**Hand-over note: palletizing at the end of a carton line**

The customer builds packing lines and sells them complete to food and household-goods plants. At the end of each line two people still lift cartons by hand. They want a collaborative palletizing robot workstation to ship with their lines: 120 a year.

**The job**
- Cartons arrive lengthways, 672 mm above the floor. The station includes the last short stretch of infeed.
- Two sizes, 266 × 460 × 255 and 375 × 500 × 445 mm, up to 14 kg each.
- It fills two pallets, 900 × 960 × 150 mm, one on each side. One is changed while the other is filled. Stacks reach 1.5 m above the floor.
- Six cartons a minute, two shifts a day.
- The arm is rated for 20 kg at its tool face, gripper included. The face follows ISO 9409-1-63-4-M6, as some plants fit their own gripper.

**The place**
- At most 700 mm between the two pallets, and at most 1.5 m of floor from front to back, infeed aside.
- Under 500 kg with its infeed. A truck moves it, with forks 120 × 50 mm set 600 mm apart between centres.
- Concrete floor that may be drilled. 230 V single phase at 16 A, and air at 6 bar.
- Cardboard dust, and damp wiping.

**People**
- There is no fence. Staff walk past and change pallets, so ISO 10218 and ISO/TS 15066 apply, and nothing on the arm may snag a sleeve or a carton.
- If the mains fail, the arm must not sink and the carton must stay held. If the air fails, there must be time to set the carton down.

**Our side**
We are metalworkers and assemblers. Our tumbler takes pieces up to 300 mm; longer edges are broken by hand.

---

**What the pallets ask of the arm**

The worst place is the bottom layer in a pallet's far front corner. The other is the pick, because the infeed has to stand clear behind the station. The brief also wants 20 kg at the tool face, people alongside, and a safe end when power or air fails.

A gantry over both pallets would have to span about 2.4 m, with posts where trucks and people pass. A four-axis arm could stack, but the rods that keep its wrist level open and close beside people's hands. I choose a six-axis arm with smooth links.

**One narrow island**

A cabinet beside the arm would use up the gap between the pallets. So the arm stands on a steel pedestal, and the cabinet is built round that pedestal. The plinth is 600 mm wide and 1,300 mm long, and the pallets stand 624 mm apart. The cabinet's 2 mm sheet carries none of the arm's load.

A lifting column would add a heavy moving axis. With the shoulder fixed 1,495 mm up, one arm reaches both the lowest and the highest layer, so the column goes.

**Link lengths from the far corner**

From tool face to cup lips the gripper is 148 mm deep, and the fifth axis lies 103 mm above the tool face. For the small carton in the far corner, the shoulder-to-wrist distance is √(1,067² + 839²) = 1,357 mm. At the pick it is 1,336 mm. Two links of 650 mm would miss both. I take 900 and 760 mm, so the elbow never has to straighten.

The near column asks for the opposite, an elbow bent by just over 160°. The forearm therefore lies beside the upper arm and folds past it. The elbow travels 165° each way.

**The shoulder sets the drives**

Twenty kilograms at 1.78 m is 350 N m. With the estimated link masses, the shoulder holds about 684 N m stretched out level and 564 N m at the pick.

- **Base and shoulder:** a 6.2 N m motor through 160 to 1 at 60% efficiency gives 595 N m. The reducer's mean limit cuts that to 586 N m; the peak is 840. The pick comes close to the rating. Full stretch may be passed through, but not held. My estimate for the cycle's root mean square is 400 N m, inside the mean limit.
- **Elbow:** 4.3 × 100 × 0.65 = 279.5 N m, against about 265 N m with the forearm level.
- **Wrist:** with the tool pointing down, 20 kg × 9.81 × 0.1235 m = 24 N m, and about 28 with the wrist's own mass. It has 48 N m.

Each joint has a bought hollow strain wave unit with crossed rollers and a frameless motor. A closed servomotor would block the middle, where the cables must run.

**Stopping without dropping**

Every joint has a spring brake that closes when its current stops. The shoulder's gives 7.5 × 160 = 1,200 N m, 1.75 times the stretched load. Its two friction discs fit the same 16 mm length as the single-disc brakes at the base and elbow.

A stronger brake is no better. In the worst stop I estimate 1,515 N m at the reducer, which bears 1,530 for a moment. That 1% is too thin for an estimate: before release the stop must be recalculated with the brake's highest slip torque, and above 1,530 the shoulder needs a larger reducer. Every brake's slip torque is measured too.

The base joint turns about an upright axis and lifts nothing, so its brake gives only 1.2 × 160 = 192 N m and is gentle on the carton. In an emergency stop the controller first ramps the arm down. After a second the relay cuts drive power and the brakes close, while the vacuum stays on.

**Lines inside the arm**

Two power cores, a bus cable and a 6 mm air tube run through the joints, in tubes of 28 mm bore, or 16 mm in the wrist. Only the bus and the air go on through the last joint. Loops under the caps take up the twist. A hose pack along the arm would be simpler to replace, but it is just what snags a sleeve. Short loops remain outside at the foot and at the gripper. The foot's, with its plug, stands 128 mm out and would catch a sleeve, so a hood of 2 mm sheet covers both. Its top stays 25 mm below the turning shoulder housing, which leaves room for a finger. Only the base housing's rim is nearer, 1,395 − 1,372 = 23 mm above the hood's inner end; it is round and turns in place, so the gap there never closes.

**Castings, tubes and covers**

The seven T-shaped housings are sand-cast in A356, heat-treated, then bored. At 120 to 360 of each a year, milling from solid would turn most of the block into chips, and a die-casting tool would hardly be used. Walls are 4.5 to 7 mm. Six of the seven have an inner ledge to which a drive is screwed.

Between them run drawn 6061 tubes, 112 and 88.9 mm across with 5 mm walls. A 684 N m moment puts 16 MPa into the larger one. Caps are moulded in PC-ABS with 0.8° of draft; three sizes make 840 a year.

**Holding cardboard**

One large cup could lift a carton, but it would not keep a tall one level in a swing. I use 27 bellows cups over 336 × 126 mm, which fits the smaller carton's top. At 36 N each they hold 972 N, against 137 N of carton. Sideways, the tallest peels off at an estimated 0.73 g; the emergency ramp stays at 0.35 g. The cups screw into an aluminium extrusion that is also the vacuum chamber. The ejector sits inside it and has a non-return valve. The air valve stays open without current.

**The infeed**

Ten rollers at 100 mm pitch keep at least four under the shorter carton. One motor roller drives the rest by round belts. The side rails stand 384 mm apart and pass the 375 mm carton. Slotted guides narrow the lane for the other size.

**Plinth and cabinet**

The pedestal is a 160 × 160 × 8 mm box tube on eight M16 screws. The station's weight resists tipping sideways with 370 × 9.81 × 0.252 m = 915 N m, less than a hard brake stop asks, so the hollow levelling feet take floor anchors. Fork pockets are 150 × 70 mm inside.

Plinth and cabinet are mostly laser-cut steel. Open edges are broken by 0.3 mm before coating, in the tumbler if the piece is short enough. Foam closes door and seam, and a V-ring covers the gap round the arm's mounting plate.

**Building and servicing**

Each drive is assembled on the bench and slid into its housing as one. The arm is joined from the foot outward, the harness plugged in, and the caps closed last. The cabinet's rear shroud is lowered over the pedestal before the arm is hoisted on. Once the arm is plugged in, the foot's hood is pushed over the plug and screwed to the shroud's roof.

Boards and encoders are reached under the caps, and the electrics through a side door. The price is that the shroud comes off only with the arm removed.

**Check against the brief**

- **Payload 20 kg, gripper included:** met by estimate on the pallets; not to be held at full stretch, which the buyer has still to be asked about. Not yet shown at the pick, with 564 of 586 N m used, nor for a level forearm, with 265 of 279: the links must be weighed and both sums redone. The gripper's estimated 4.5 kg leaves 15.5 kg for the carton, against 14.
- **Both cartons, stacks to 1.5 m:** reach met. The shoulder housing sweeps a 316 mm radius and the pallet edge is 312 mm out, so cartons above 1.4 m must stand at least 316 + 25 − 312 = 29 mm inside that edge, to spare a finger.
- **Six a minute, two shifts:** to be tested. The longest swing, about 150°, takes about two seconds at 140°/s with gentle ramps, but safe speeds near people may cost time. The reducers' life has to be worked out from their maker's ratings, and the harness tested in twist.
- **Pallet gap:** met, 624 mm. **Changing one pallet while the other fills:** open until the scanners below are in. **Front to back:** met, about 1.31 m with the key in its switch.
- **Mass:** met by estimate, 416 kg with the infeed. **Forks:** met, with the pockets 600 mm apart.
- **Supplies:** power met, with an estimated 2.5 kW of the 3.7 kW available, as long as the controller keeps each move within the drive supply's 3 kW. Air isn't shown: the ejector needs 3.5 of the 6 bar, and the drop along the arm's tube has to be worked out.
- **Tool face, infeed height:** met, with four M6 on a 63 mm circle, and rollers 647 + 25 = 672 mm up.
- **Dust and wiping:** to be tested.
- **Nothing to snag:** met for sleeves along the links, and at the foot under its hood; missed for fingers between the links, and at the gripper, where short cable and hose loops are exposed. It needs a smooth hood before the first delivery, which must weigh less than the 20 − 4.5 − 14 = 1.5 kg still free. The fittings at the tool flange already come within 48 − 25.5 = 22.5 mm of the turning wrist housing, and a finger needs 25 mm, so lower outlets or a longer flange have to be worked out first. The links pass each other at 192.5 − 98 − 75 = 19.5 mm at the shoulder, the same at the elbow, and 123.5 − 54 − 52 = 17.5 mm at the wrist, so the housings need branches 5.5 mm longer, and 7.5 mm at the wrist; the 29 mm for cartons above 1.4 m then grows to 35.
- **ISO 10218 and ISO/TS 15066:** missed at full speed, otherwise to be tested. Stretched out, the arm swings its load at 2.44 rad/s × 1.78 m = 4.3 m/s, and nothing tells it that people are near. It must not ship without safety scanners that see past the stacks and switch in a safety-rated speed limit, so that it has slowed to a contact-tested speed before anyone is in reach. Their places, and the distance at which they slow the arm, have still to be worked out. There is no separate force sensor, so contact forces must be measured on the finished station.
- **Mains failure:** met for an arm at rest. Stretched out at the shoulder's full speed, it would travel an estimated 28° after the brake bites, and up to 68° if the gearing had no losses. For the carton the target is missed in one case: a tall one of full weight, moving fast and low, can peel off. Before release, a buffer on the 48 V and 24 V supplies must be added to let the controller ramp the arm down as in an emergency stop. Its energy, and a place for it in the full cabinet, have still to be worked out. At full stretch only 840 − 684 = 156 N m is left for braking, so the controller caps the shoulder there at 30°/s. The 68° imply an inertia of 2 × (1,200 − 684) × 1.19 / 2.44² = 206 kg m², and stopping it from 0.52 rad/s within the ramp's second takes 206 × 0.52 = 107 N m.
- **Air failure:** to be tested, as the holding time depends on the card.

One more weak spot: a hard shoulder stop exceeds the 849 N m at which the base joint's bearing is rated for running. Its static limit must be had from the maker before release; if that is under 1,515 N m, the base needs a larger bearing. After such a stop, the joint zeros and a taught point must be checked.

The model does not yet include the longer branches, the lower outlets or longer flange at the tool, the smooth hood at the gripper, the safety scanners with their speed limit, or the buffer on the 48 V and 24 V supplies.

design.py (build123d, millimetres) builds the pieces and their assembly, and ends with product, the parts list, where each made piece names the folder of its shop programs. Its other words: bodies: what moves as one, the first standing still; joins: how the copies of a body hold; joints: a tree, each at 0 in the pose drawn; after: joints that move first; holds_by: the pair that keeps a setting, or hand, or load; loose: taken away before the rest moves; couples: gears, screws, belts and cables; cables: drawn only; order: each copy with the way it comes from, and how far; show: about six seconds of the product at work; stands: false if it is held, hung or bolted down; mounted: what a wall, door or bench holds; yearly: how many are made in a year; spec: the ratings, loads, sizes and flows of such a product; drives: what moves each axis; tools: tool points with their payload; unit: two parts of one bought reducer or screw. Part 1 of 5:

FILE: design.py
"""Collaborative palletizing station: a six-axis 20 kg arm with a vacuum gripper, on a control cabinet between two pallets."""

import math
from collections import defaultdict
from dataclasses import dataclass
from types import SimpleNamespace

from build123d import *


# ---- Arm: lengths and pose ----
BASE_Y, SHOULDER_Z = 808, 1495
UPPER_ARM, FOREARM, FLANGE_DROP = 900, 760, 103
SWING, UPPER_RISE, FOREARM_RISE, GRIPPER_TURN = -3.5, 47, -41, 37
GAP = 0.5  # between a housing and the link that it turns
FIT, SPIGOT, BOND, TUBE_BOND = 0.04, 0.08, 0.1, 0.4  # play on the diameter: slip fit, a link's spigot, glue line, glue line at a drawn tube
BEARING_PRESS, PRESS, SHRINK_FIT = 0.015, 0.06, 0.09  # interference: k5 journal, brake hub, stator and seal ring
PIN_PRESS, PIN_SLIP = 0.02, 0.03  # a dowel's tight hole and its free one
PIN_HEAD_UNDER, PIN_UNDERCUT, PIN_END_ROOM = 0.01, 0.5, 0.5  # a diamond pin's head under its size; the groove behind it; room to its hole's floor
LEAD = 0.5  # lead-in chamfer
EDGE_BREAK = 0.3  # ground on the open cut edges of plate and sheet before they are coated
PITCH = {3: 0.5, 4: 0.7, 5: 0.8, 6: 1, 8: 1.25, 12: 1.75, 16: 2}
CLEAR = {3: 3.4, 4: 4.5, 5: 5.5, 6: 6.6, 8: 9, 12: 13.5, 16: 17.5}
HEAD = {3: 5.5, 4: 7, 5: 8.5, 6: 10, 8: 13, 12: 18, 16: 24}
G18, G18_PITCH = 9.73, 0.907  # pipe thread G1/8

# ---- Behind each motor, as depths from the cartridge's rear face
BEARING_W, WAVE_H, REAR_WALL = 7, 0.6, 10
BRAKE_L, MOTOR_RING_T, RING_T, RING_HUB, HUB_WALL, READER_T, READ_GAP = 16, 4.5, 3.5, 5, 4, 3.5, 0.5
BRAKE_PACK, BRAKE_LIFT, BRAKE_GROOVE, SHOULDER_DISCS = 6, 0.2, 0.6, 2  # a brake's plates and discs together; its armature's stroke; the groove round each disc; J2's friction discs
BOARD_POST, BOARD_T, PLATE_POST, PLATE_T, BUSH_RIM = 25, 1.6, 15, 2, 1
BOARD_TOP = BOARD_POST + BOARD_T
MOTOR_RING = BOARD_POST - READER_T - READ_GAP - MOTOR_RING_T
OUTPUT_RING = BOARD_TOP + READER_T + READ_GAP
PLATE_AT = BOARD_TOP + PLATE_POST
TUBE_END = PLATE_AT + PLATE_T + BUSH_RIM
POST_ANGLE, READER_ANGLE, BRIDGE_ANGLE, PHASE_SPREAD, BRAKE_LEAD_ANGLE, RING_SCREW_ANGLE = 60, 0, 240, 28, 85, 150
CRIMP_L, STATOR_PIN, STATOR_PIN_PROUD, STATOR_PIN_AT = 9, (3, 4), 1.5, 2.5  # of a motor lead behind the rear face; the pin that clocks a stator, behind the stator's front
LANE_ANGLE = {"power": -30, "air": -10, "bus": -2}  # where each line passes the motor
HEAT_SINK_U, HEAT_SINK_L, HEAT_SINK_LIP, GAP_PAD, GAP_PAD_FREE = (29, 43, 57), 76, 3.5, 1, 1.2  # from the axis: lip, foot, back
PHASE_COLLAR, TUBE_STEP, SLEEVE_WALL, SLEEVE_LIP, ELBOW_LEG, ELBOW_STOP, ELBOW_D = 3, 1, 0.8, 2, 15, 4.5, 10.5
AIR_D, BUS_D, LEAD_D, ARM_CABLE_D = 6, 4.5, 1.2, 17
CAP_SLANT, CAP_FOAM, CAP_GAP, CAP_EDGE, BAND_T, BAND_GRIP = 12, 2, 1.3, 9, 2, 1
LIP_SEAL, SEAL_REBATE = (3.5, 2.3), 1.5  # width and free height; depth of its seat


@dataclass
class Connector:
    """A socket on a driver board, with its keyed plug."""
    name: str
    sold_as: str
    length: float  # along its row of pins
    width: float
    socket_h: float
    mated_h: float
    pitch: float
    lead_d: float
    hole: float = 0  # for each pin of a power socket
    side_outlet: float = 0  # height at which the leads leave sideways


HEAVY = Connector("Main power", "keyed high-current board connector, 2 poles, 60 V 70 A, side outlet for 10 mm2", 18, 11, 8, 17, 8, 5.5, 3.6, 13)
LIGHT = Connector("Wrist power", "keyed board connector XT30, 2 poles, 60 V 15 A, for 2.5 mm2", 10.2, 5.2, 10.7, 20, 5, 3, 1.8)
BUS = Connector("Bus", "keyed board connector JST PHD, 8 poles, 3 A", 10, 5, 6.5, 9, 2, BUS_D)
BRAKE = Connector("Brake", "keyed board connector JST PH, 4 poles, 2 A", 10, 4.5, 6, 8, 2, LEAD_D)


@dataclass
class Stack:
    """Bearing, brake, encoders and board of a joint; J1 to J3 share one set, the wrist another."""
    name: str
    bearing: tuple  # bore, outside
    shaft_bore: float
    neck_step: float
    pin: tuple  # the diamond pins that clock a drive: shank's diameter, whole length, head's diameter, head's length
    brake_d: float
    brake_pcd: float
    brake_m: int
    ring_d: float
    tube_d: float  # the cable tube's journal; it is a step thicker in front of the encoder ring
    tube_bore: float
    board_d: float
    post_pcd: float
    phase_r: float
    phase_pin: float
    phase_socket: float
    phase_spigot: float  # the socket's thinner end, in the rear wall
    phase_lead: float
    sockets: dict  # connector, angle, outward, across
    loop: dict  # how far the service loops reach toward the bridge
    crest: dict  # the depth at which each line crosses the board
    strands: dict  # where each line lies in the cable tube


MAIN = Stack("Main", bearing=(40, 52), shaft_bore=32, neck_step=2, pin=(6, 16, 8, 6), brake_d=84, brake_pcd=76, brake_m=4, ring_d=56, tube_d=30, tube_bore=28,
             board_d=136, post_pcd=106, phase_r=50, phase_pin=4, phase_socket=10, phase_spigot=8, phase_lead=5.5,
             sockets={"tube power": (HEAVY, BRIDGE_ANGLE, -24, -49), "lane power": (HEAVY, LANE_ANGLE["power"], 50, 0), "wrist power": (LIGHT, BRIDGE_ANGLE, 8, -37),
                      "tube bus": (BUS, BRIDGE_ANGLE, -11, -34), "lane bus": (BUS, 30, 50, 0), "brake": (BRAKE, BRAKE_LEAD_ANGLE, 60, 0)},
             loop={"power": 47, "bus": -44}, crest={"power": 60, "air": 60, "bus": 60}, strands={"power": 8, "air": 0, "bus": -8})
SMALL = Stack("Wrist", bearing=(25, 37), shaft_bore=20, neck_step=1, pin=(3, 10, 4, 4), brake_d=54, brake_pcd=47, brake_m=3, ring_d=38, tube_d=18, tube_bore=16,
              board_d=80, post_pcd=67, phase_r=30, phase_pin=2, phase_socket=5.5, phase_spigot=4.5, phase_lead=2.6,
              sockets={"tube power": (LIGHT, BRIDGE_ANGLE, 5, -28), "lane power": (LIGHT, LANE_ANGLE["power"], 24, 0),
                       "tube bus": (BUS, BRIDGE_ANGLE, -5, -29), "lane bus": (BUS, 35, 25, 0), "brake": (BRAKE, BRAKE_LEAD_ANGLE, 33.5, 0)},
              loop={"power": 28, "bus": -34}, crest={"power": 56.5, "air": 69, "bus": 59.5}, strands={"power": 4.6, "air": 0.6, "bus": -4.7})
# The brakes of J2, J3 and the wrist hold the stretched arm with its load, and slip before their reducers' momentary peak: 1200, 400 and 100 N m.
# J1 bears no weight. Its brake gives 192 N m, and stops the swing at 0.32 g at most; the tallest carton of rated weight would peel off the cups at 0.73 g.
BRAKES = {"Base": (MAIN, 1.2), "Shoulder": (MAIN, 7.5), "Main": (MAIN, 4), "Wrist": (SMALL, 1)}


@dataclass
class Size:
    """One size of joint. z is 0 at the seat of the reducer's flange and rises toward the output."""
    name: str
    stack: Stack
    barrel_d: float
    wall: float
    seam: float  # the housing's mouth
    ledge_t: float  # the ring in the housing that the drive is screwed to
    seal_t: float
    cap_h: float
    cap_wall: float
    cap_m: int
    cap_pcd: float
    lane: float  # radius at which the harness passes the motor
    frame: int  # reducer
    ratio: int
    race_d: float  # of its crossed rollers,
    moment: float  # and the tilting moment that they bear
    flange_d: float
    flange_t: float
    flange_pcd: float
    flange_screw: tuple
    body_d: float
    body_l: float
    output_z: float
    output_d: float
    output_pcd: float
    output_n: int
    output_screw: tuple
    input_z: float
    input_d: float
    input_pcd: float
    input_screw: tuple
    input_bore: float
    pilot_d: float
    motor_d: float  # motor
    motor_l: float
    air_d: float
    rotor_bore: float
    winding_h: float
    motor_nm: float
    motor_rpm: int
    hub_l: float
    sleeve_d: float  # cartridge
    sleeve_rear_d: float
    sleeve_flange: float
    grams: tuple  # reducer housing, output, input; stator, windings, rotor
    efficiency: float
    average: float  # the most that the reducer bears as a mean,
    peak: float  # and at each start and stop
    speed: float
    momentary: float = 0  # what the reducer bears in a rare stop by the brake alone

    def __post_init__(self):
        self.stator_z = self.input_z - 4 - self.motor_l
        self.bearing_z = self.input_z - self.hub_l - self.input_screw[0] - 3
        self.rear_z = self.bearing_z - REAR_WALL
        self.ledge_z = -self.sleeve_flange - self.ledge_t
        self.rated = int(min(self.motor_nm * self.ratio * self.efficiency, self.average))


# The reducers are of the high-torque series, on the standard flanges; they are ordered with wider bolt circles at their shafts.
# The heads of the output screws bear on aluminium: M8 is tightened to 27.5 N m, M6 to 13 and M4 to 4.3, with the flange's faces dry.
# At J2 they bear on hardened washers and are tightened to 37 N m, and the M6 in its reducer's flange to 17.
OUTPUT_WASHER = (8.4, 16, 1.6)  # ISO 7089 M8: bore, outside, thickness
LARGE = Size("Large", MAIN, barrel_d=196, wall=7, seam=23, ledge_t=12, seal_t=2.5, cap_h=36, cap_wall=3, cap_m=4, cap_pcd=180, lane=81,
             frame=40, ratio=160, race_d=133, moment=849, flange_d=175, flange_t=14, flange_pcd=158, flange_screw=(6, 30), body_d=140, body_l=40,
             output_z=30, output_d=118, output_pcd=100, output_n=12, output_screw=(8, 20),
             input_z=-48, input_d=64, input_pcd=55, input_screw=(4, 35), input_bore=44, pilot_d=46,
             motor_d=135, motor_l=25, air_d=96, rotor_bore=80, winding_h=6.5, motor_nm=6.2, motor_rpm=3750, hub_l=30,
             sleeve_d=146, sleeve_rear_d=143, sleeve_flange=5, grams=(5200, 1540, 660, 870, 580, 440), efficiency=0.6, average=586, peak=840, speed=140, momentary=1530)
MEDIUM = Size("Elbow", MAIN, barrel_d=176, wall=6, seam=19, ledge_t=12, seal_t=2.5, cap_h=32, cap_wall=3, cap_m=4, cap_pcd=160, lane=75,
              frame=32, ratio=100, race_d=111, moment=580, flange_d=147, flange_t=11, flange_pcd=132, flange_screw=(5, 25), body_d=115, body_l=32.5,
              output_z=25, output_d=97, output_pcd=82, output_n=12, output_screw=(6, 20),
              input_z=-39.5, input_d=58, input_pcd=50, input_screw=(4, 35), input_bore=36, pilot_d=40,
              motor_d=115, motor_l=25, air_d=87, rotor_bore=72, winding_h=6.5, motor_nm=4.3, motor_rpm=4700, hub_l=30,
              sleeve_d=121, sleeve_rear_d=119.5, sleeve_flange=4, grams=(2900, 870, 370, 550, 370, 370), efficiency=0.65, average=281, peak=430, speed=280)
WRIST = Size("Wrist", SMALL, barrel_d=108, wall=4.5, seam=14, ledge_t=9, seal_t=2.5, cap_h=34, cap_wall=2.5, cap_m=3, cap_pcd=95, lane=44.5,
             frame=20, ratio=100, race_d=70, moment=187, flange_d=95, flange_t=8, flange_pcd=84, flange_screw=(3, 20), body_d=74, body_l=25.5,
             output_z=19, output_d=62, output_pcd=50, output_n=8, output_screw=(4, 16),
             input_z=-31.5, input_d=40, input_pcd=33, input_screw=(3, 20), input_bore=21, pilot_d=25,
             motor_d=70, motor_l=10, air_d=51, rotor_bore=40, winding_h=4.5, motor_nm=0.75, motor_rpm=5000, hub_l=16,
             sleeve_d=78, sleeve_rear_d=76.5, sleeve_flange=3, grams=(960, 290, 130, 95, 80, 70), efficiency=0.65, average=64, peak=107, speed=300)
FLANGE_N, INPUT_N, JACKING_N, NOSE_DROP, WINDING_RIM = 12, 6, 6, 3, 2.5


@dataclass
class Port:
    """A branch's mouth: a bore for the next spigot, with a slot for its key pin and radial screws, all under a band."""
    name: str
    d: float
    bore: float
    depth: float
    band: float
    screw: tuple
    count: int
    screw_at: float


SHOULDER_PORT = Port("Shoulder", 192, 174, 17, 15.5, (5, 16), 12, 8.5)
TUBE_PORT = Port("Upper arm", 150, 132, 22, 19, (6, 20), 18, 11)  # at J2's peak the worst screw takes 1.4 kN, and its friction holds 1.5
ELBOW_PORT = Port("Elbow", 172, 154, 17, 15.5, (5, 16), 12, 8.5)
WRIST_PORT = Port("Wrist", 104, 89.3, 13, 13.5, (4, 12), 6, 7.5)
KEY_PIN, KEY_PROUD, KEY_PIN_L, COLLAR_PIN_L, KEY_SLOT = 6, 4, 10, 20, 6.06
SINK = 0.25  # of a radial screw's head under the band


@dataclass
class Tee:
    """A T-shaped casting: its barrel along z from the cap at -back to the mouth at front, its branch along x."""
    size: Size
    port: Port
    front: float
    back: float
    reach: float
    taper: float = 0  # by which the barrel draws in toward its mouth
    gauge_angle: float = 90

    def __post_init__(self):
        self.seat = self.front - self.size.seam


BASE_TEE = Tee(LARGE, SHOULDER_PORT, 100, 126, 114, taper=5, gauge_angle=-90)  # it would draw in to the foot, but the reducer's flange must pass its mouth
SHOULDER_TEE = Tee(LARGE, TUBE_PORT, 78, 110, 170)
ELBOW_TEE = Tee(MEDIUM, TUBE_PORT, 78, 100, 118)
ROOT_TEE = Tee(MEDIUM, ELBOW_PORT, 96, 102, 104)
WRIST_TEE = Tee(WRIST, WRIST_PORT, 55, 100, 68)
ROOT_NECK, ROOT_SOCKET, TEE_BLEND, TAPER_L = 14, 46, 3, 22
MARK_D, MARK_ANGLE, MARK_Z = 6, -100, 24  # the shoulder's zero mark
GAUGE_HOLE = (4, 6)  # a gauge with two pins bridges each joint at its zero
UPPER_TUBE_D, FORE_TUBE_D, TUBE_WALL = 112, 88.9, 5
COLLAR_NOSE, COLLAR_NOSE_D, COLLAR_SOCKET, COLLAR_LIP = 12, 126, 24, 4
UPPER_TUBE_L = UPPER_ARM - SHOULDER_TEE.reach - ELBOW_TEE.reach + 2 * COLLAR_SOCKET
FORE_TUBE_START = ROOT_TEE.front + ROOT_NECK - ROOT_SOCKET
FORE_TUBE_L = FOREARM - WRIST_TEE.reach - FORE_TUBE_START
FORE_PLUG_L, FORE_PLUG_BORE = 35, 68  # the forearm spigot's end in the tube
FORE_SCREW, FORE_SCREW_N, FORE_SCREW_AT, FORE_SCREW_ANGLE = (4, 10), 3, 17, 90
MOUNT_Z, FOOT_D, FOOT_FLANGE_D, FOOT_FLANGE_T, FOOT_PCD, FOOT_N, FOOT_WALL, FOOT_DOWEL = 1296, 160, 240, 20, 216, 8, 10, 8
FOOT_END = SHOULDER_Z - BASE_TEE.seat - MOUNT_Z
FOOT_GROOVES = {"zero mark": (FOOT_D, 90, LARGE.seam - 2, LARGE.seam + 11, 3, 1),  # on which diameter, angle, from, to, width, depth
                "mark on the rim": (FOOT_FLANGE_D, 45, FOOT_END - FOOT_FLANGE_T - 3, FOOT_END + 3, 3, 0.5)}
BASE_SOCKET_M, BASE_SOCKET_ANGLE, BASE_SOCKET_Z, SPOT_FACE, ROOF_GLAND_R = 32, 112.5, 68, (40, 3), 200
TOOL_D, TOOL_FACE_D, TOOL_PCD, TOOL_RECESS, TOOL_DOWEL, TOOL_BORE = 88, 80, 63, 40, 6, 30  # ISO 9409-1-63-4-M6
TOOL_END = FLANGE_DROP - WRIST_TEE.seat
TOOL_PORT_M, TOOL_PORT_Z, TOOL_PORT_ANGLES, TOOL_SPOT = 10, 43, {"air": 0, "bus": 90}, (16, 1)

# ---- Gripper ----
GRIP_L, GRIP_W, GRIP_H, GRIP_WALL, GRIP_END_T, GRIP_PORT = 320, 130, 56, 6, 10, (113, 42)
GASKET_T, GASKET_GAP, EXHAUST_SEAL = 1, 0.8, (14, 2)
SPACER_H, GRIP_PLATE, GRIP_PLATE_SCREWS = 20, (170, 110, 12), (120, 72)
CUPS, CUP_PITCH, CUP_D, CUP_H = (9, 3), (37.5, 45), 36, 60
EJECTOR_M, BLOW_OFF_AT, SWITCH_X = 24, 30, -125
VALVE_X, VALVE, VALVE_SCREWS, VALVE_COIL, VALVE_INLET, PUSH_IN = -122, (70, 24, 22), 56, (-10, 14), 14, 4

# ---- Plinth and pedestal ----
PLINTH_W, PLINTH_L, PLINTH_H, DECK_T, SKIRT_T, FLOOR_GAP = 600, 1300, 210, 12, 10, 5
PAD, PAD_T, PAD_Z, JACK_M = 76, 20, 40, 20
FEET, FOOT_ACCESS_D = (PLINTH_W - 2 * SKIRT_T - PAD, PLINTH_L - 2 * SKIRT_T - PAD), 50
FORK, FORK_Y, FORK_Z, SENSOR_AT = (160, 80, 5), (420, 1020), 62, (700, 130)
POST, POST_WALL, POST_BASE, POST_BASE_T, POST_BOLTS, GUSSET, ARM_PLATE_T = 160, 8, 330, 20, (270, 150), (75, 200, 10), 40
HARNESS_M, DECK_HOLE_AT = 25, (-60, 560)
PALLET_STOP, PALLET_STOP_Z = (120, 100, 10), 129

# ---- Cabinet ----
SHEET, BEND_R, LIP = 2, 2, 22
CAB_W, CAB_FRONT, CAB_SEAM, CAB_REAR, CAB_CORNER, CAB_TOP, CREASE_Z, SLOPE_TOP_Y = 360, 2, 716, 1064, 26, 1268, 895, 215
SLOPE = math.degrees(math.atan2(CAB_TOP - CREASE_Z, SLOPE_TOP_Y - CAB_FRONT))
SIDE_START = CAB_FRONT + CAB_CORNER + SHEET / math.sqrt(2)
SEAM_GAP, SEAM_FOAM, SEAM_FRAME, SEAM_FOOT, SEAM_END = 2, 3, (38, 4), (11, 40), 87  # the frame's foot passes the pedestal's base, and its top bar ends by the arm plate
SEAM_SCREW_X, SEAM_SCREW_ZS, ROOF_PLAY, V_RING = 150, (330, 740, 1150), 2, (6.5, 8)
SHROUD_L = CAB_REAR - CAB_CORNER - SHEET / math.sqrt(2) - CAB_SEAM - SEAM_GAP
SHROUD_Y = CAB_SEAM + SEAM_GAP + SHROUD_L / 2
LIP_X, LIP_YS, SHROUD_LIP_PITCH = CAB_W / 2 + 13, (50, 320, 696), 280
RECESS, RECESS_Z = (176, 160, 40), 764
SCREEN, GLASS, SCREEN_AT, SCREEN_CUT, SCREEN_SCREWS = (280, 262), (254, 236), 254, (246, 228), (264, 246)
BUTTON_AT, BUTTON_PITCH, PANEL_HOLE = 67, 61, 22.3
PANEL_KEYWAY, PANEL_KEY = (3.2, 24.1), (2.8, 12.6, 1.8)  # IEC 60947-5-1: width, and height with its hole; a barrel's key: width, reach, length
LOCK_CUT, LOCK_FLATS = 20.1, 19.8  # across the flats of a quarter-turn lock's hole, and of its barrel
ISOLATOR_BLOCK, ISOLATOR_FLANGE, ISOLATOR_SCREWS = (52, 60), (60, 4), (48, 48)  # across and deep; four-hole front mounting
VENT, VENT_CUT, VENT_SCREWS, VENT_Y, VENT_ZS = (200, 226, 10), (160, 186), (180, 206), 443, (335, 1138)
LUG, LUG_AT = (30, 34, 6), (155, 245)
DOOR_WAY = [(100, 270), (655, 270), (655, 1205), (255, 1205), (100, 935)]
DOOR_LAP, DOOR_FOAM, DOOR_SEAL, HINGE_D, HINGE_L, HINGE_ZS, LOCK_Y, LOCK_ZS = 15, 4, 2.8, 12, 30, (400, 1080), 130, (380, 850)
DOOR_FRAME, FRAME_TUBE, FRAME_WALL, FRAME_R = [(185, 300), (625, 300), (625, 1170), (270, 1170), (165, 987), (165, 290)], 20, 1.5, 60
DOOR_POST, DOOR_POST_L = (20, 40, 2), CAB_TOP - SHEET - PLINTH_H - SEAM_FOOT[1]
DOOR_X = -CAB_W / 2 - DOOR_SEAL - SHEET
HINGE_AT = (-CAB_W / 2 - 9, DOOR_WAY[1][0] + DOOR_LAP + 8)
BACKPLATE, BACKPLATE_AT, BACKPLATE_SCREWS = (520, 470, 3), (125, 380, 705), (496, 446)
RAIL_L, RAIL_VS, RAIL_SCREWS = 480, (45, 165), 464
BOXES = {"Drive supply": (-105, -115, 278, 178, 64), "Robot controller": (145, -115, 190, 178, 60)}  # place and size on the backplate
MODULES = {"Breaker": (0, -205, 36, 85, 70), "Mains filter": (0, -150, 50, 90, 70), "Control supply": (0, -75, 63, 110, 105), "Contactor": (0, 10, 45, 85, 90),
           "Drive breaker": (0, -28, 27, 85, 70), "Earth terminals": (1, 75, 46, 60, 48), "Conveyor terminals": (1, -68, 24, 60, 48), "Inrush limiter": (0, 200, 45, 85, 90),
           "Safety relay": (0, 150, 45, 100, 110), "PLC": (1, -150, 125, 90, 75), "Terminal block": (1, 0, 100, 60, 48), "Brake chopper": (1, 160, 120, 90, 80)}  # rail, place, size
CONTACTOR_PITCH = 70
GLANDS, REGULATOR_AT, REGULATOR_SCREWS, EARTH_BOSS_L, WIRE_X = [(-132, 300), (-132, 360), (115, 470), (115, 680)], (20, 560), 34, 18, -30
RELEASE_AT = (100, 1100)  # the brake release button
FOOT_HOOD, FOOT_HOOD_NOTCH, FOOT_HOOD_EARS = (82, 226, 52, 104), (130, 52), (175, 20, 96, 76)  # from and to, off the foot's axis, width, height; room for the foot's flange; ears: place, width, span, screws

# ---- Conveyor, pallets and cartons ----
CONVEYOR_AT, CONVEYOR_L, CONVEYOR_W, CHANNEL, CONVEYOR_TOP, STOP_RISE = (20, 2503), 1000, 390, (110, 32, 3), 695, 25
LEG, LEG_WALL, LEG_PITCH, SOLE, BRACE_ZS = 40, 2, (410, 930), (80, 6), (70, 450)
LEG_L = CONVEYOR_TOP - CHANNEL[0] - SOLE[1]
ROLLERS, ROLLER_PITCH, ROLLER_D, ROLLER_Z, AXLE_D, BELT_D, GROOVE_D, GROOVE_XS = 10, 100, 50, 647, 14, 5, 38, (145, 170)
AXLE_L = CONVEYOR_W - 2 * CHANNEL[2]
SHELF, DRIVE_BOX, DRIVE_BOX_X, DRIVE_BOX_Y, DRIVE_BOX_SCREWS = (LEG_PITCH[0] + 20, 320, 4), (175, 280, 405), -40, -163, (140, 240)
(BLOCK_W, BLOCK_T), BLOCK_SCREWS, EYE, EYE_Y = (22, 20), 70, (36, 64, 4), -420
CONVEYOR_OUT = CONVEYOR_W / 2 - CHANNEL[2] + CHANNEL[1]
(GUIDE_W, GUIDE_T), GUIDE_START, GUIDE_FLARE, GUIDE_SLOT, GUIDE_YS = (30, 4), -390, (35, 120), (18, 100), (-300, 300)
GUIDE_SCREW_X, GUIDE_PLAY, LANE_X = CONVEYOR_OUT - 13, 1, 20
PALLET, PALLET_DECK, PALLET_AT, PALLET_FEET = (900, 960, 150), 32, (762, 537), (378, 405)
LARGE_CARTON, CARTON = (375, 500, 445), (266, 460, 255)
CARD = 5

UP, DOWN = (Align.CENTER, Align.CENTER, Align.MIN), (Align.CENTER, Align.CENTER, Align.MAX)
X, Y, Z = Vector(1, 0, 0), Vector(0, 1, 0), Vector(0, 0, 1)


# ---- Sketches and hole patterns ----
def polar(r, angle, z=0):
    return Vector(r * math.cos(math.radians(angle)), r * math.sin(math.radians(angle)), z)


def around(angle, u, v=0, z=0):
    """u outward and v across, at an angle round the axis."""
    return polar(u, angle, z) + polar(v, angle + 90)


def outline(points):
    """Corners (radius, z) of a turned section; a third number breaks that corner."""
    out = []
    for before, p, after in zip(points[-1:] + points[:-1], points, points[1:] + points[:1]):
        if len(p) == 2:
            out.append(p)
            continue
        for q in (before, after):
            f = p[2] / math.dist(p[:2], q[:2])
            out.append((p[0] + (q[0] - p[0]) * f, p[1] + (q[1] - p[1]) * f))
    return out


def section(points, plane=Plane.XZ):
    with BuildSketch(plane) as sketch:
        Polygon(*outline(points), align=None)
    return sketch.sketch


def ring(bore, d, z0, z1, edge=0.4):
    return section([(bore / 2, z0, edge), (d / 2, z0, edge), (d / 2, z1, edge), (bore / 2, z1, edge)])


def folded(points, plane, t=SHEET):
    """Section of a bent sheet: its outer face runs through the points, and the metal lies to their left."""
    corners = [Vector(p) for p in points]
    normals = [Z.cross((b - a).normalized()) for a, b in zip(corners, corners[1:])]
    inner = [p + (m + n) * (t / (1 + m.dot(n))) for p, m, n in zip(corners, normals[:1] + normals, normals + normals[-1:])]
    with BuildSketch(plane) as sketch:
        Polygon(*[(p.X, p.Y) for p in corners + inner[::-1]], align=None)
        for side, radius in ((corners, 2 * t), (inner, t)):
            for p in side[1:-1]:
                fillet(sketch.vertices().sort_by_distance(p)[0], radius)
    return sketch.sketch


@dataclass
class Holes:
    """Like holes, each with its mouth and direction."""
    places: list
    d: float
    depth: float
    tap: float = 0
    tap_depth: float = 0
    countersink: float = 0
    ream: float = 0
    pitch: float = 0

    def seats(self, sunk=0):
        return [Location(Plane(at + way * sunk, z_dir=-way)) for at, way in self.places]

    def threads(self):
        return [{"male": False, "d": self.tap, "pitch": PITCH[self.tap], "from": at, "to": at + way * self.tap_depth} for at, way in self.places]


def bolt_circle(pcd, count, z, way, start=0):
    return [(polar(pcd / 2, start + 360 * k / count, z), way) for k in range(count)]


def inward(d, angle, z):
    return polar(d / 2, angle, z), -polar(1, angle)


def radial(d, count, z):
    return [inward(d, 360 * (k + 0.5) / count, z) for k in range(count)]


def corners_of(size, z, way, at=(0, 0)):
    return [(Vector(at[0] + i * size[0] / 2, at[1] + j * size[1] / 2, z), way) for i in (-1, 1) for j in (-1, 1)]


def carried(place, places):
    return [((place * Pos(at)).position, (place * Pos(way)).position - place.position) for at, way in places]


def tapped(places, m, depth, through=False):
    core = round((m - PITCH[m]) * 10 + 0.01) / 10
    return Holes(places, core, depth + 3.5 * PITCH[m], m, depth + 2 * PITCH[m] * through)


def fine_thread(places, m, wall):
    """Through a wall, at a pitch of 1.5."""
    return Holes(places, m - 1.5, wall + 5, m, wall + 3, pitch=1.5)


def plain(places, m, depth):
    return Holes(places, CLEAR[m], depth + 0.5)


def reamed(places, d, depth):
    return Holes(places, d - 0.2, depth, ream=d)


def drill(*patterns):
    for holes in patterns:
        with Locations(*holes.seats()):
            Cylinder((holes.ream or holes.d) / 2, holes.depth, align=DOWN, mode=Mode.SUBTRACT)
            if holes.tap:
                Cylinder(holes.tap / 2, holes.tap_depth, align=DOWN, mode=Mode.SUBTRACT)
            if holes.countersink:
                Cone(1, holes.countersink / 2, holes.countersink / 2 - 1, align=DOWN, mode=Mode.SUBTRACT)


# ---- Joint housings ----
def mouth(tee):
    """The branch's mouth, with z pointing in."""
    return Location(Plane((tee.reach, 0, 0), x_dir=Z, z_dir=-X))


def neck_mouth():
    return Location(Plane((0, 0, ROOT_TEE.front + ROOT_NECK), x_dir=X, z_dir=-Z))


def ports_of(tee):
    return [(tee.port, mouth(tee))] + [(WRIST_PORT, neck_mouth())] * (tee is ROOT_TEE)


def cap_seam(size, z=0):
    """The slanted seam, shallow on the branch's side; z points away from the cap."""
    return Plane((0, 0, z + size.cap_h), x_dir=(math.cos(math.radians(CAP_SLANT)), 0, -math.sin(math.radians(CAP_SLANT))),
                 z_dir=(math.sin(math.radians(CAP_SLANT)), 0, math.cos(math.radians(CAP_SLANT))))


def cap_posts(size, z=0):
    """Where the three cap screws cross the seam."""
    return [(at + Z * (z + size.cap_h - at.X * math.tan(math.radians(CAP_SLANT))), way) for at, way in bolt_circle(size.cap_pcd, 3, 0, Z, POST_ANGLE)]


def port_holes(port):
    m = port.screw[0]
    return Holes(radial(port.d - 2 * BAND_T, port.count, port.screw_at), CLEAR[m], (port.d - port.bore) / 2, countersink=round(2.24 * m + 2 * SINK, 1))


def port_cut(port, depth):
    """Bore and band seat, as sections about the mouth's axis."""
    r, seat = port.bore / 2, port.d / 2 - BAND_T
    return (section([(0, -1), (r + LEAD + 1, -1), (r, LEAD), (r, depth), (0, depth)])
            + section([(seat - LEAD - 1, -1), (port.d / 2 + 2.5, -1), (port.d / 2 + 2.5, port.band), (seat, port.band), (seat, LEAD)]))


def key_slot_l(port):
    return port.screw_at + KEY_PIN / 2 + 0.5


def gauge_holes(*places):
    return reamed(places, *GAUGE_HOLE)


def flange_pin(size, z, way):
    """One diamond pin, tight in the cartridge's flange, clocks the reducer by its head and the housing by its shank; the pilots alone centre them."""
    return bolt_circle(size.flange_pcd, 1, z, way)


def tee_holes(tee):
    size, port, radials = tee.size, tee.port, port_holes(tee.port)
    radials.places = carried(mouth(tee), radials.places)
    caps = tapped([(at - Z, way) for at, way in cap_posts(size, -tee.back)], size.cap_m, 12)
    on_branch = [] if port is TUBE_PORT else carried(mouth(tee), [inward(port.d, -90, port.band + 5)])
    if tee is ROOT_TEE:
        neck = port_holes(WRIST_PORT)
        neck.places = carried(neck_mouth(), neck.places)
        return radials, caps, neck, gauge_holes(*on_branch)
    mark, ledge = [Holes([inward(size.barrel_d, MARK_ANGLE, MARK_Z)], MARK_D, 1.5)] if tee is SHOULDER_TEE else [], tee.seat - size.sleeve_flange
    return (radials, caps, *mark, tapped(flange_holes(size, ledge), size.flange_screw[0], size.ledge_t, True),
            reamed(flange_pin(size, ledge, -Z), size.stack.pin[0] + PIN_SLIP, size.stack.pin[1] / 2), gauge_holes(inward(size.barrel_d, tee.gauge_angle, ledge - size.ledge_t / 2), *on_branch))


def barrel_bore(tee, stock=0):
    """Radii and heights of the machined bore, from the mouth inward."""
    if tee is ROOT_TEE:
        r, top = WRIST_PORT.bore / 2 - stock, tee.front + ROOT_NECK
        return [(r, top), (r, top - ROOT_SOCKET + stock), (FORE_TUBE_D / 2 - TUBE_WALL, top - ROOT_SOCKET + stock), (FORE_TUBE_D / 2 - TUBE_WALL, top - ROOT_SOCKET - 5)]
    size = tee.size
    r, seal_z, ledge = size.flange_d / 2 - stock, tee.front - size.seal_t, tee.seat - size.sleeve_flange + stock
    return [(r + 2, tee.front), (r + 2, seal_z), (r + 0.5, seal_z), (r + 0.5, ledge), (size.sleeve_d / 2 - stock, ledge), (size.sleeve_d / 2 - stock, tee.seat + size.ledge_z)]


def tee_room(tee):
    """What the sand core leaves hollow: the barrel behind the ledge, less the cap's bosses, and the branch."""
    size, port = tee.size, tee.port
    r, far = size.barrel_d / 2 - size.wall, -tee.back - 10
    if tee is ROOT_TEE:
        ledge, boss, socket = tee.front - 9, WRIST_PORT.d / 2, barrel_bore(tee)[-1][1]
        barrel = [(0, far), (r, far), (r, ledge, 5), (boss, ledge, 5), (boss, socket, 2), (0, socket)]
    else:
        ledge = tee.seat + size.ledge_z
        barrel = [(0, far), (r, far), (r, ledge, 3), (0, ledge)]
    throat, wide = port.bore / 2 - 5, port.d / 2 - size.wall
    with BuildPart() as branch:
        revolve(section([(0, -1), (throat, -1), (throat, port.depth + 5), (wide, port.depth + 5 + wide - throat), (wide, tee.reach), (0, tee.reach)]).moved(mouth(tee)), Axis.X)
        with Locations((0, 0, socket if tee is ROOT_TEE else ledge)):
            Cylinder(boss + 6 if tee is ROOT_TEE else size.barrel_d / 2 - 2.5, tee.front, align=UP, mode=Mode.SUBTRACT)
    with BuildPart() as room:
        revolve(section(barrel), Axis.Z)
        for k, (at, _) in enumerate(cap_posts(size, -tee.back)):
            with BuildSketch(Plane.XY.offset(far)):
                with Locations(Rot(0, 0, POST_ANGLE + 120 * k) * Pos(size.cap_pcd / 2 + 5, 0)):
                    SlotCenterToCenter(10, 2 * size.cap_m + 4)
            extrude(amount=at.Z + 22 - far, mode=Mode.SUBTRACT)
        add(branch.part)
    return room.part


def tee_skin(tee, stock=0):
    r, far, front = tee.size.barrel_d / 2, -tee.back - stock, tee.front
    neck = [(r, front - 3, 4), (WRIST_PORT.d / 2, front), (WRIST_PORT.d / 2, front + ROOT_NECK + stock), (0, front + ROOT_NECK + stock)]
    rim = [(r, front - TAPER_L)] * bool(tee.taper) + [(r - tee.taper * (1 + stock / TAPER_L), front + stock), (0, front + stock)]
    with BuildPart() as skin:
        with BuildSketch(Plane.XZ) as barrel:
            Polygon(*outline([(0, far), (r, far), *(neck if tee is ROOT_TEE else rim)]), align=None)
            if tee.taper:
                fillet(barrel.vertices().sort_by_distance(rim[0])[0], 2 * TAPER_L)
        revolve(axis=Axis.Z)
        with BuildSketch(Plane.YZ):
            with Locations(Rot(0, 0, 90)):
                Circle(tee.port.d / 2)
        extrude(amount=tee.reach + stock)
        fillet([e for e in skin.edges() if e.geom_type not in (GeomType.LINE, GeomType.CIRCLE)], TEE_BLEND)
    return skin.part


def make_housing(tee):  # heat-treated to T6 after casting
    skin, room, (first, *rest) = tee_skin(tee), tee_room(tee), barrel_bore(tee)
    with BuildPart() as housing:
        add(skin)
        add(room, mode=Mode.SUBTRACT)
        split(bisect_by=cap_seam(tee.size, -tee.back))
        if tee is not ROOT_TEE:
            rest[3] = (*rest[3], LEAD)
        revolve(section([(0, first[1] + 1), (first[0] + LEAD + 1, first[1] + 1), (first[0], first[1] - LEAD), *rest, (0, rest[-1][1])]), Axis.Z, mode=Mode.SUBTRACT)
        revolve(port_cut(tee.port, tee.port.depth).moved(mouth(tee)), Axis.X, mode=Mode.SUBTRACT)
        if tee is ROOT_TEE:
            revolve(port_cut(WRIST_PORT, ROOT_SOCKET).moved(neck_mouth()), Axis.Z, mode=Mode.SUBTRACT)
        for port, at in ports_of(tee):
            with Locations(at):
                Box(port.d / 2, KEY_SLOT, key_slot_l(port), align=(Align.MIN, Align.CENTER, Align.MIN), mode=Mode.SUBTRACT)
        drill(*tee_holes(tee))
    return housing.part


CAP_GRIP, CAP_COLLAR, CAP_DRAFT = 3.5, 2, math.tan(math.radians(0.8))  # plastic under a cap screw's head, and round its shank; draft of the walls


def cap_room(size):
    """The hollow of a cap, less the three screw bosses that lean on its wall."""
    r, tall, bore = size.barrel_d / 2 - size.cap_wall, 2 * size.cap_h, HEAD[size.cap_m] / 2 + 0.5
    with BuildPart() as room:
        with Locations((0, 0, size.cap_wall)):
            Cone(r - tall * CAP_DRAFT, r, tall, align=UP)
        fillet(room.edges().group_by(Axis.Z)[0], CAP_EDGE - size.cap_wall)
        with PolarLocations(size.cap_pcd / 2, 3, POST_ANGLE):
            Cone(bore + 3, bore + 3 - 1.1 * tall * CAP_DRAFT, 1.1 * tall, align=UP, mode=Mode.SUBTRACT)
    return room.part


def make_cap(size):
    """Its outer face lies on z = 0, and it opens toward +z."""
    r, tall, bore, room = size.barrel_d / 2, 2 * size.cap_h, HEAD[size.cap_m] / 2 + 0.5, cap_room(size)
    with BuildPart() as cap:
        Cone(r - 0.8 * tall * CAP_DRAFT, r + 0.2 * tall * CAP_DRAFT, tall, align=UP)
        fillet(cap.edges().group_by(Axis.Z)[0], CAP_EDGE)
        add(room, mode=Mode.SUBTRACT)
        Cone(0.62 * r + 1, 0.62 * r, 0.6, align=UP, mode=Mode.SUBTRACT)  # the sunk disc
        split(bisect_by=cap_seam(size).offset(-CAP_GAP), keep=Keep.BOTTOM)
        with Locations(*[at for at, _ in cap_posts(size)]):  # collars stand on the housing, and set the gasket's squeeze
            Cylinder(size.cap_m / 2 + CAP_COLLAR, 6)
        split(bisect_by=cap_seam(size), keep=Keep.BOTTOM)
        for at, _ in cap_posts(size):
            with Locations(at - Z * CAP_GRIP):
                Cone(bore + tall * CAP_DRAFT, bore, tall, align=DOWN, mode=Mode.SUBTRACT)
                Cylinder(CLEAR[size.cap_m] / 2 + 0.2, tall, align=UP, mode=Mode.SUBTRACT)
    return cap.part


def make_cap_gasket(size):
    r, stretch = size.barrel_d / 2 - 0.3, 1 / math.cos(math.radians(CAP_SLANT))
    posts = [(at.X * stretch, at.Y) for at, _ in cap_posts(size)]
    with BuildPart() as gasket:
        with BuildSketch():
            Ellipse(r * stretch, r)
            Ellipse((r - size.wall) * stretch, r - size.wall, mode=Mode.SUBTRACT)
            with Locations(*posts):
                Circle(size.cap_m + 3)
                Circle(size.cap_m / 2 + CAP_COLLAR + 0.3, mode=Mode.SUBTRACT)
        extrude(amount=CAP_FOAM)
    return gasket.part


def make_band(port):
    with BuildPart() as band:
        Cylinder(port.d / 2, port.band, align=UP)
        Hole(port.d / 2 - BAND_T - BAND_GRIP)  # it is stretched onto its seat
    return band.part


# ---- The drive in each joint
def flange_holes(size, z):
    return bolt_circle(size.flange_pcd, FLANGE_N, z, -Z, 15)


def output_places(size, z):
    return bolt_circle(size.output_pcd, size.output_n, z, -Z, 180 / size.output_n)


def output_threads(size):
    return tapped(output_places(size, size.output_z), size.output_screw[0], 12)


def output_pin(size, way):
    """One diamond pin, tight in the output flange, clocks it; its head slips into the reducer, so no press force passes the crossed rollers."""
    return bolt_circle(size.output_pcd, 1, size.output_z, way)


def input_threads(size):
    return tapped(bolt_circle(size.input_pcd, INPUT_N, size.input_z, Z), size.input_screw[0], size.input_screw[1] - size.hub_l + 1.5)


def race(size, play=0):
    """The reducer's output, from its back to its nose, with the crossed rollers' inner race inside the flange."""
    return [(size.race_d / 2 + play, 2 - play), (size.race_d / 2 + play, size.flange_t - 2 + play), (size.output_d / 2 + play, size.flange_t - 2 + play)]


def pin_head_hole(size, places):
    """It is blind, and holds the diamond pin captive between its floor and the pin's shoulder."""
    _, _, d, length = size.stack.pin
    return reamed(places, d + PIN_SLIP, length + PIN_END_ROOM)


def make_reducer_housing(size):
    r, nose, inner = size.body_d / 2, size.output_z - NOSE_DROP, size.input_d / 2 + 0.4
    with BuildPart() as case:
        revolve(section([(inner, -size.body_l), (r, -size.body_l, 1), (r, 0), (size.flange_d / 2, 0, LEAD), (size.flange_d / 2, size.flange_t, LEAD), (r, size.flange_t),
                         (r, nose, LEAD), (size.output_d / 2 + 0.1, nose), *race(size, 0.1)[::-1], (inner, 1.9)]), Axis.Z)
        drill(plain(flange_holes(size, size.flange_t), size.flange_screw[0], size.flange_t), pin_head_hole(size, flange_pin(size, 0, Z)))
    return case.part


def make_reducer_output(size):
    bore = size.input_bore / 2 + 3.1
    with BuildPart() as output:
        revolve(section([(bore, 2, LEAD), *race(size), (size.output_d / 2, size.output_z, LEAD), (bore, size.output_z, LEAD)]), Axis.Z)
        drill(output_threads(size), pin_head_hole(size, output_pin(size, -Z)))
    return output.part


def make_reducer_input(size):
    bore, top = size.input_bore / 2, size.output_z - 1
    with BuildPart() as shaft:
        revolve(section([(size.pilot_d / 2, size.input_z, LEAD), (size.input_d / 2, size.input_z, LEAD), (size.input_d / 2, 1.5), (bore + 3, 1.5), (bore + 3, top), (bore, top),
                         (bore, size.input_z + 4), (size.pilot_d / 2, size.input_z + 4)]), Axis.Z)
        drill(input_threads(size))
    return shaft.part


def make_stator(size):
    """Its keyway runs on the cartridge's pin, and brings the three leads in line with their holes."""
    with BuildPart() as stator:
        revolve(ring(size.air_d, size.motor_d, size.stator_z, size.stator_z + size.motor_l), Axis.Z)
        with Locations(Rot(0, 0, BRIDGE_ANGLE) * Pos(size.motor_d / 2, 0, size.stator_z)):
            Box(2 * STATOR_PIN_PROUD + 0.6, STATOR_PIN[0] + 0.2, size.motor_l, align=UP, mode=Mode.SUBTRACT)
    return stator.part

def make_windings(size):
    with BuildPart() as windings:
        for z in (size.stator_z - size.winding_h, size.stator_z + size.motor_l):
            revolve(ring(size.air_d + 2.5, size.motor_d - 2 * WINDING_RIM - 1, z, z + size.winding_h, 1), Axis.Z)
    return windings.part


def make_rotor(size):
    with BuildPart() as rotor:
        revolve(ring(size.rotor_bore, size.air_d - 1.2, size.stator_z - 2, size.input_z - 2), Axis.Z)
    return rotor.part


def motor_ring_bore(stack):
    return stack.bearing[0] - 2 * stack.neck_step


def rotor_shaft_profile(size, stock=0):
    """stock lies on the seats of bearing and brake until they are ground."""
    stack, front, rear = size.stack, size.input_z, size.rear_z
    hub, pilot, bore, neck = (size.rotor_bore - FIT) / 2, (size.pilot_d - FIT / 2) / 2, stack.shaft_bore / 2, (stack.bearing[0] + BEARING_PRESS) / 2 + stock
    brake, disc = (stack.bearing[0] - stack.neck_step + PRESS) / 2 + stock, (motor_ring_bore(stack) - FIT) / 2
    shoulder, end = stack.bearing[0] / 2 + 1.1, rear - MOTOR_RING - MOTOR_RING_T
    return [(bore, front + 3, 0.3), (pilot, front + 3, LEAD), (pilot, front), (hub + 1.5, front), (hub + 1.5, front - 2), (hub, front - 2), (hub, front - size.hub_l, LEAD),
            (shoulder, front - size.hub_l), (shoulder, size.bearing_z), (neck, size.bearing_z), (neck, rear - 1, 0.25), (brake, rear - 1), (brake, rear - MOTOR_RING, 0.25),
            (disc, rear - MOTOR_RING), (disc, end, 0.3), (bore, end, 0.3)]


def rotor_shaft_holes(size):
    """For the screws into the reducer, and a seat for the encoder ring's set screw."""
    seat = inward(motor_ring_bore(size.stack), RING_SCREW_ANGLE, size.rear_z - MOTOR_RING - MOTOR_RING_T / 2)
    return [plain(bolt_circle(size.input_pcd, INPUT_N, size.input_z - size.hub_l, Z), size.input_screw[0], size.hub_l), Holes([seat], SET_SCREW_SEAT, 3.5)]


def make_rotor_shaft(size):
    with BuildPart() as shaft:
        revolve(section(rotor_shaft_profile(size)), Axis.Z)
        drill(*rotor_shaft_holes(size))
    return shaft.part


def cartridge_profile(size):
    """The bearing slides in its seat, so that the wave washer preloads it."""
    pilot, rear, stator, seat = (size.sleeve_d - SPIGOT) / 2, size.sleeve_rear_d / 2, (size.motor_d - SHRINK_FIT) / 2, (size.stack.bearing[1] + FIT / 2) / 2
    body, floor, room = (size.body_d + FIT / 2) / 2, size.bearing_z - BEARING_W - WAVE_H, size.motor_d / 2 - WINDING_RIM
    return [(body, 0, LEAD), (size.flange_d / 2, 0, LEAD), (size.flange_d / 2, -size.sleeve_flange, LEAD), (pilot, -size.sleeve_flange), (pilot, -size.body_l - 5, 0.3),
            (rear, -size.body_l - 5), (rear, size.rear_z, LEAD), (seat - 2.5, size.rear_z), (seat - 2.5, floor), (seat, floor), (seat, size.bearing_z, LEAD), (room, size.bearing_z),
            (room, size.stator_z), (stator, size.stator_z), (stator, -size.body_l - 3), (body, -size.body_l - 1)]


def phase_pads(stack, z=0, angle=BRIDGE_ANGLE):
    return [polar(stack.phase_r, angle + k * PHASE_SPREAD, z) for k in (-1, 0, 1)]


def heat_sink_screws(z, way, angle=BRIDGE_ANGLE):
    return [(around(angle, sum(HEAT_SINK_U[1:]) / 2, k * 12, z), way) for k in (-1, 1)]


def post_places(stack, z=0, way=Z):
    return bolt_circle(stack.post_pcd, 3, z, way, POST_ANGLE)


def stator_pin_hole(size):
    return Holes([inward(size.sleeve_rear_d, BRIDGE_ANGLE, size.stator_z + size.motor_l - STATOR_PIN_AT)], STATOR_PIN[0], (size.sleeve_rear_d - size.motor_d) / 2 + 2)


def cartridge_holes(size):
    """The motor's three flying leads and its thermistor's two are threaded through the rear wall before the stator meets its seat."""
    stack, rear = size.stack, size.rear_z
    return [plain(flange_holes(size, 0), size.flange_screw[0], size.sleeve_flange), reamed(flange_pin(size, 0, -Z), stack.pin[0] - PIN_PRESS, size.sleeve_flange + 2),
            tapped(bolt_circle(stack.brake_pcd, 3, rear, Z), stack.brake_m, REAR_WALL, True), tapped(post_places(stack, rear), 3, 6.5),
            Holes([(at, Z) for at in phase_pads(stack, rear)], stack.phase_spigot + BOND, REAR_WALL + 0.5), Holes([(around(BRAKE_LEAD_ANGLE, stack.phase_r, BRAKE.pitch, rear), Z)], 4, REAR_WALL + 0.5),
            stator_pin_hole(size), *[tapped(heat_sink_screws(rear, Z), 3, REAR_WALL, True)] * (stack is MAIN)]


def make_cartridge(size):
    with BuildPart() as cartridge:
        revolve(section(cartridge_profile(size)), Axis.Z)
        drill(*cartridge_holes(size))
    return cartridge.part


def make_bearing_ring(stack, outer):
    """The outer ring's two seals run in recesses of the inner ring."""
    face, lip, land, inset = (stack.bearing[1] / 2, 1.4, 2.6, 0.9) if outer else (stack.bearing[0] / 2, 1.3, 2.5, 1)
    half = [(face, 0, 0.3), *[(stack.bearing[0] / 2 + r, z) for r, z in ((lip, 0), (lip, inset), (land, inset))]]
    with BuildPart() as race:
        revolve(section(half + [(r, BEARING_W - z, *edge) for r, z, *edge in half[::-1]]), Axis.Z)
    return race.part


def make_wave_washer(stack):
    with BuildPart() as washer:
        Cylinder(stack.bearing[1] / 2 - 0.5, WAVE_H, align=UP)
        Hole(stack.bearing[1] / 2 - 3)
    return washer.part


def disc_slots(discs):
    """Front and back of each friction disc's slot; a steel plate as thick as the slot lies in front of it."""
    pitch = BRAKE_PACK / discs
    return [(-(k + 0.5) * pitch, -(k + 1) * pitch) for k in range(discs)]


def make_brake_body(stack, discs=1):
    """Back plate, armature and coil, with a slot for each friction disc. A plate between two discs slides along the screws' sleeves, so the springs squeeze both."""
    r, bore, slot = stack.brake_d / 2, stack.bearing[0] / 2 + 4.5, stack.brake_pcd / 2 - 3.3
    with BuildPart() as brake:
        revolve(section([(bore, 0), (r, 0, LEAD), (r, -BRAKE_L, LEAD), (bore, -BRAKE_L)]), Axis.Z)
        for front, back in disc_slots(discs):
            for inner, outer in ((bore, slot), (r - BRAKE_GROOVE, r)):
                revolve(section([(inner, front), (outer, front), (outer, back), (inner, back)]), Axis.Z, mode=Mode.SUBTRACT)
        drill(plain(bolt_circle(stack.brake_pcd, 3, 0, -Z), stack.brake_m, BRAKE_L))
    return brake.part


def brake_drive(stack, play=0):
    """Section of the brake's hub: four flats turn the friction disc."""
    flats = stack.bearing[0] + 4 + play
    with BuildSketch() as drive:
        Circle((flats + 3) / 2)
        Rectangle(flats, flats, mode=Mode.INTERSECT)
    return drive.sketch


def make_brake_hub(stack):
    """It stays on the shaft when the brake is drawn off."""
    with BuildPart() as hub:
        extrude(brake_drive(stack).moved(Pos(0, 0, 1 - BRAKE_L)), amount=BRAKE_L - 2)
        Cylinder((stack.bearing[0] - stack.neck_step) / 2, BRAKE_L, align=DOWN, mode=Mode.SUBTRACT)
        chamfer(hub.faces().sort_by(Axis.Z)[0].outer_wire().edges(), LEAD)
    return hub.part


def make_brake_disc(stack, discs=1):
    with BuildPart() as disc:
        with BuildSketch():
            Circle(stack.brake_pcd / 2 - 4)
            add(brake_drive(stack, 2 * FIT), mode=Mode.SUBTRACT)
        extrude(amount=(BRAKE_PACK / 2 - BRAKE_LIFT) / discs / 2, both=True)
    return disc.part


SET_SCREW_Z, SET_SCREW_L, SET_SCREW_SEAT, SET_SCREW_TIP = -RING_T - RING_HUB / 2, 5, 2, 0.8


def motor_ring_thread(stack):
    wall = (stack.ring_d - motor_ring_bore(stack)) / 2
    return Holes([inward(stack.ring_d, RING_SCREW_ANGLE, -MOTOR_RING_T / 2)], 3, wall + 0.5, 3, wall)


def make_motor_ring(stack):
    """It slips on against the shaft's shoulder, and the cone of its set screw seats in a hole of the shaft; with the ring off, the brake comes off."""
    with BuildPart() as disc:
        revolve(ring(motor_ring_bore(stack), stack.ring_d, -MOTOR_RING_T, 0, 0.1), Axis.Z)
        drill(motor_ring_thread(stack))
    return disc.part


def hub_thread(stack):
    return Holes([inward(stack.tube_d + 2 * HUB_WALL, 0, SET_SCREW_Z)], 3, HUB_WALL + 0.5, 3, HUB_WALL)


def make_output_ring(stack):
    """The cable tube's shoulder sets its read gap; the cone of its set screw seats in a hole of the tube, and clocks it."""
    bore, r, hub, end = stack.tube_d / 2, stack.ring_d / 2, stack.tube_d / 2 + HUB_WALL, -RING_T - RING_HUB
    with BuildPart() as disc:
        revolve(section([(bore, 0, 0.1), (r, 0, 0.4), (r, -RING_T, 0.4), (hub, -RING_T), (hub, end, 0.4), (bore, end, 0.4)]), Axis.Z)
        drill(hub_thread(stack))
    return disc.part


READER = (6, 10)


def reader_at(stack):
    return polar(stack.ring_d / 2 - READER[0] / 2, READER_ANGLE)


def make_reader():
    with BuildPart() as reader:
        Box(*READER, READER_T, align=UP)
        chamfer(reader.edges().group_by(Axis.Z)[-1], 0.4)
    return reader.part


def socket_at(stack, use):
    """On the face of the board that looks to the cap; x runs along the row of pins, and y outward."""
    _, angle, u, v = stack.sockets[use]
    return Location(Plane(around(angle, u, v, -BOARD_TOP), x_dir=polar(1, angle + 90), z_dir=-Z))


def board_bore(stack):
    return stack.tube_d + TUBE_STEP + 2


def make_driver_board(stack):
    poles = [(around(angle, u, v + k * kind.pitch / 2), kind.hole) for kind, angle, u, v in stack.sockets.values() if kind.hole for k in (-1, 1)]
    with BuildPart() as board:
        Cylinder(stack.board_d / 2, BOARD_T, align=UP)
        Hole(board_bore(stack) / 2)
        with PolarLocations(stack.post_pcd / 2, 3, POST_ANGLE):
            Hole(1.6)
        for at, d in [(at, stack.phase_pin + 0.2) for at in phase_pads(stack)] + poles:
            with Locations((at.X, -at.Y)):  # the board is mounted face down
                Hole(d / 2)
    return board.part


def keyed(connector, play=0):
    """Section of a plug's nose; two cut corners let it in one way round only."""
    with BuildSketch() as nose:
        Rectangle(connector.length - 1.6 + play, connector.width - 1.6 + play)
        chamfer(nose.vertices().group_by(Axis.X)[0], connector.width / 5)
    return nose.sketch


def make_board_socket(connector):
    with BuildPart() as socket:
        Box(connector.length, connector.width, connector.socket_h, align=UP)
        extrude(keyed(connector, 0.1).moved(Pos(0, 0, 1.5)), amount=connector.socket_h, mode=Mode.SUBTRACT)
        chamfer(socket.faces().sort_by(Axis.Z)[-1].inner_wires()[0].edges(), 0.3)
    return socket.part


def make_board_plug(connector):
    with BuildPart() as plug:
        extrude(keyed(connector).moved(Pos(0, 0, 1.6)), amount=connector.socket_h)
        with Locations((0, 0, connector.socket_h)):
            Box(connector.length, connector.width, connector.mated_h - connector.socket_h, align=UP)
    return plug.part


def make_phase_socket(stack):
    """With the stator seated, each lead is cut to length behind the cartridge's rear face, where z is 0. The socket slides over it until its shoulder
    meets that face, with its spigot potted in the wall, and is crimped through its sleeve in the open, before the brake goes on."""
    r, spigot, lead, bore, end = stack.phase_socket / 2, stack.phase_spigot / 2, stack.phase_lead / 2 + 0.1, stack.phase_pin / 2, PHASE_COLLAR - BOARD_POST
    return make_turned([(0, -CRIMP_L), (lead, -CRIMP_L), (lead, REAR_WALL, 0.3), (spigot, REAR_WALL, 0.3), (spigot, 0), (r, 0),
                        (r, end, 0.3), (bore, end, LEAD), (bore, end + 11), (0, end + 11)])


def make_phase_pin(stack):
    """It stands on the board's underside, and enters its socket as the board goes on."""
    r = stack.phase_pin / 2
    return make_turned([(0, -BOARD_T - 1), (r, -BOARD_T - 1), (r, 0), (1.5 * r, 0), (1.5 * r, PHASE_COLLAR - 1), (r, PHASE_COLLAR - 1), (r, PHASE_COLLAR + 10, LEAD), (0, PHASE_COLLAR + 10)])


HEAT_SINK_H = BOARD_POST - GAP_PAD
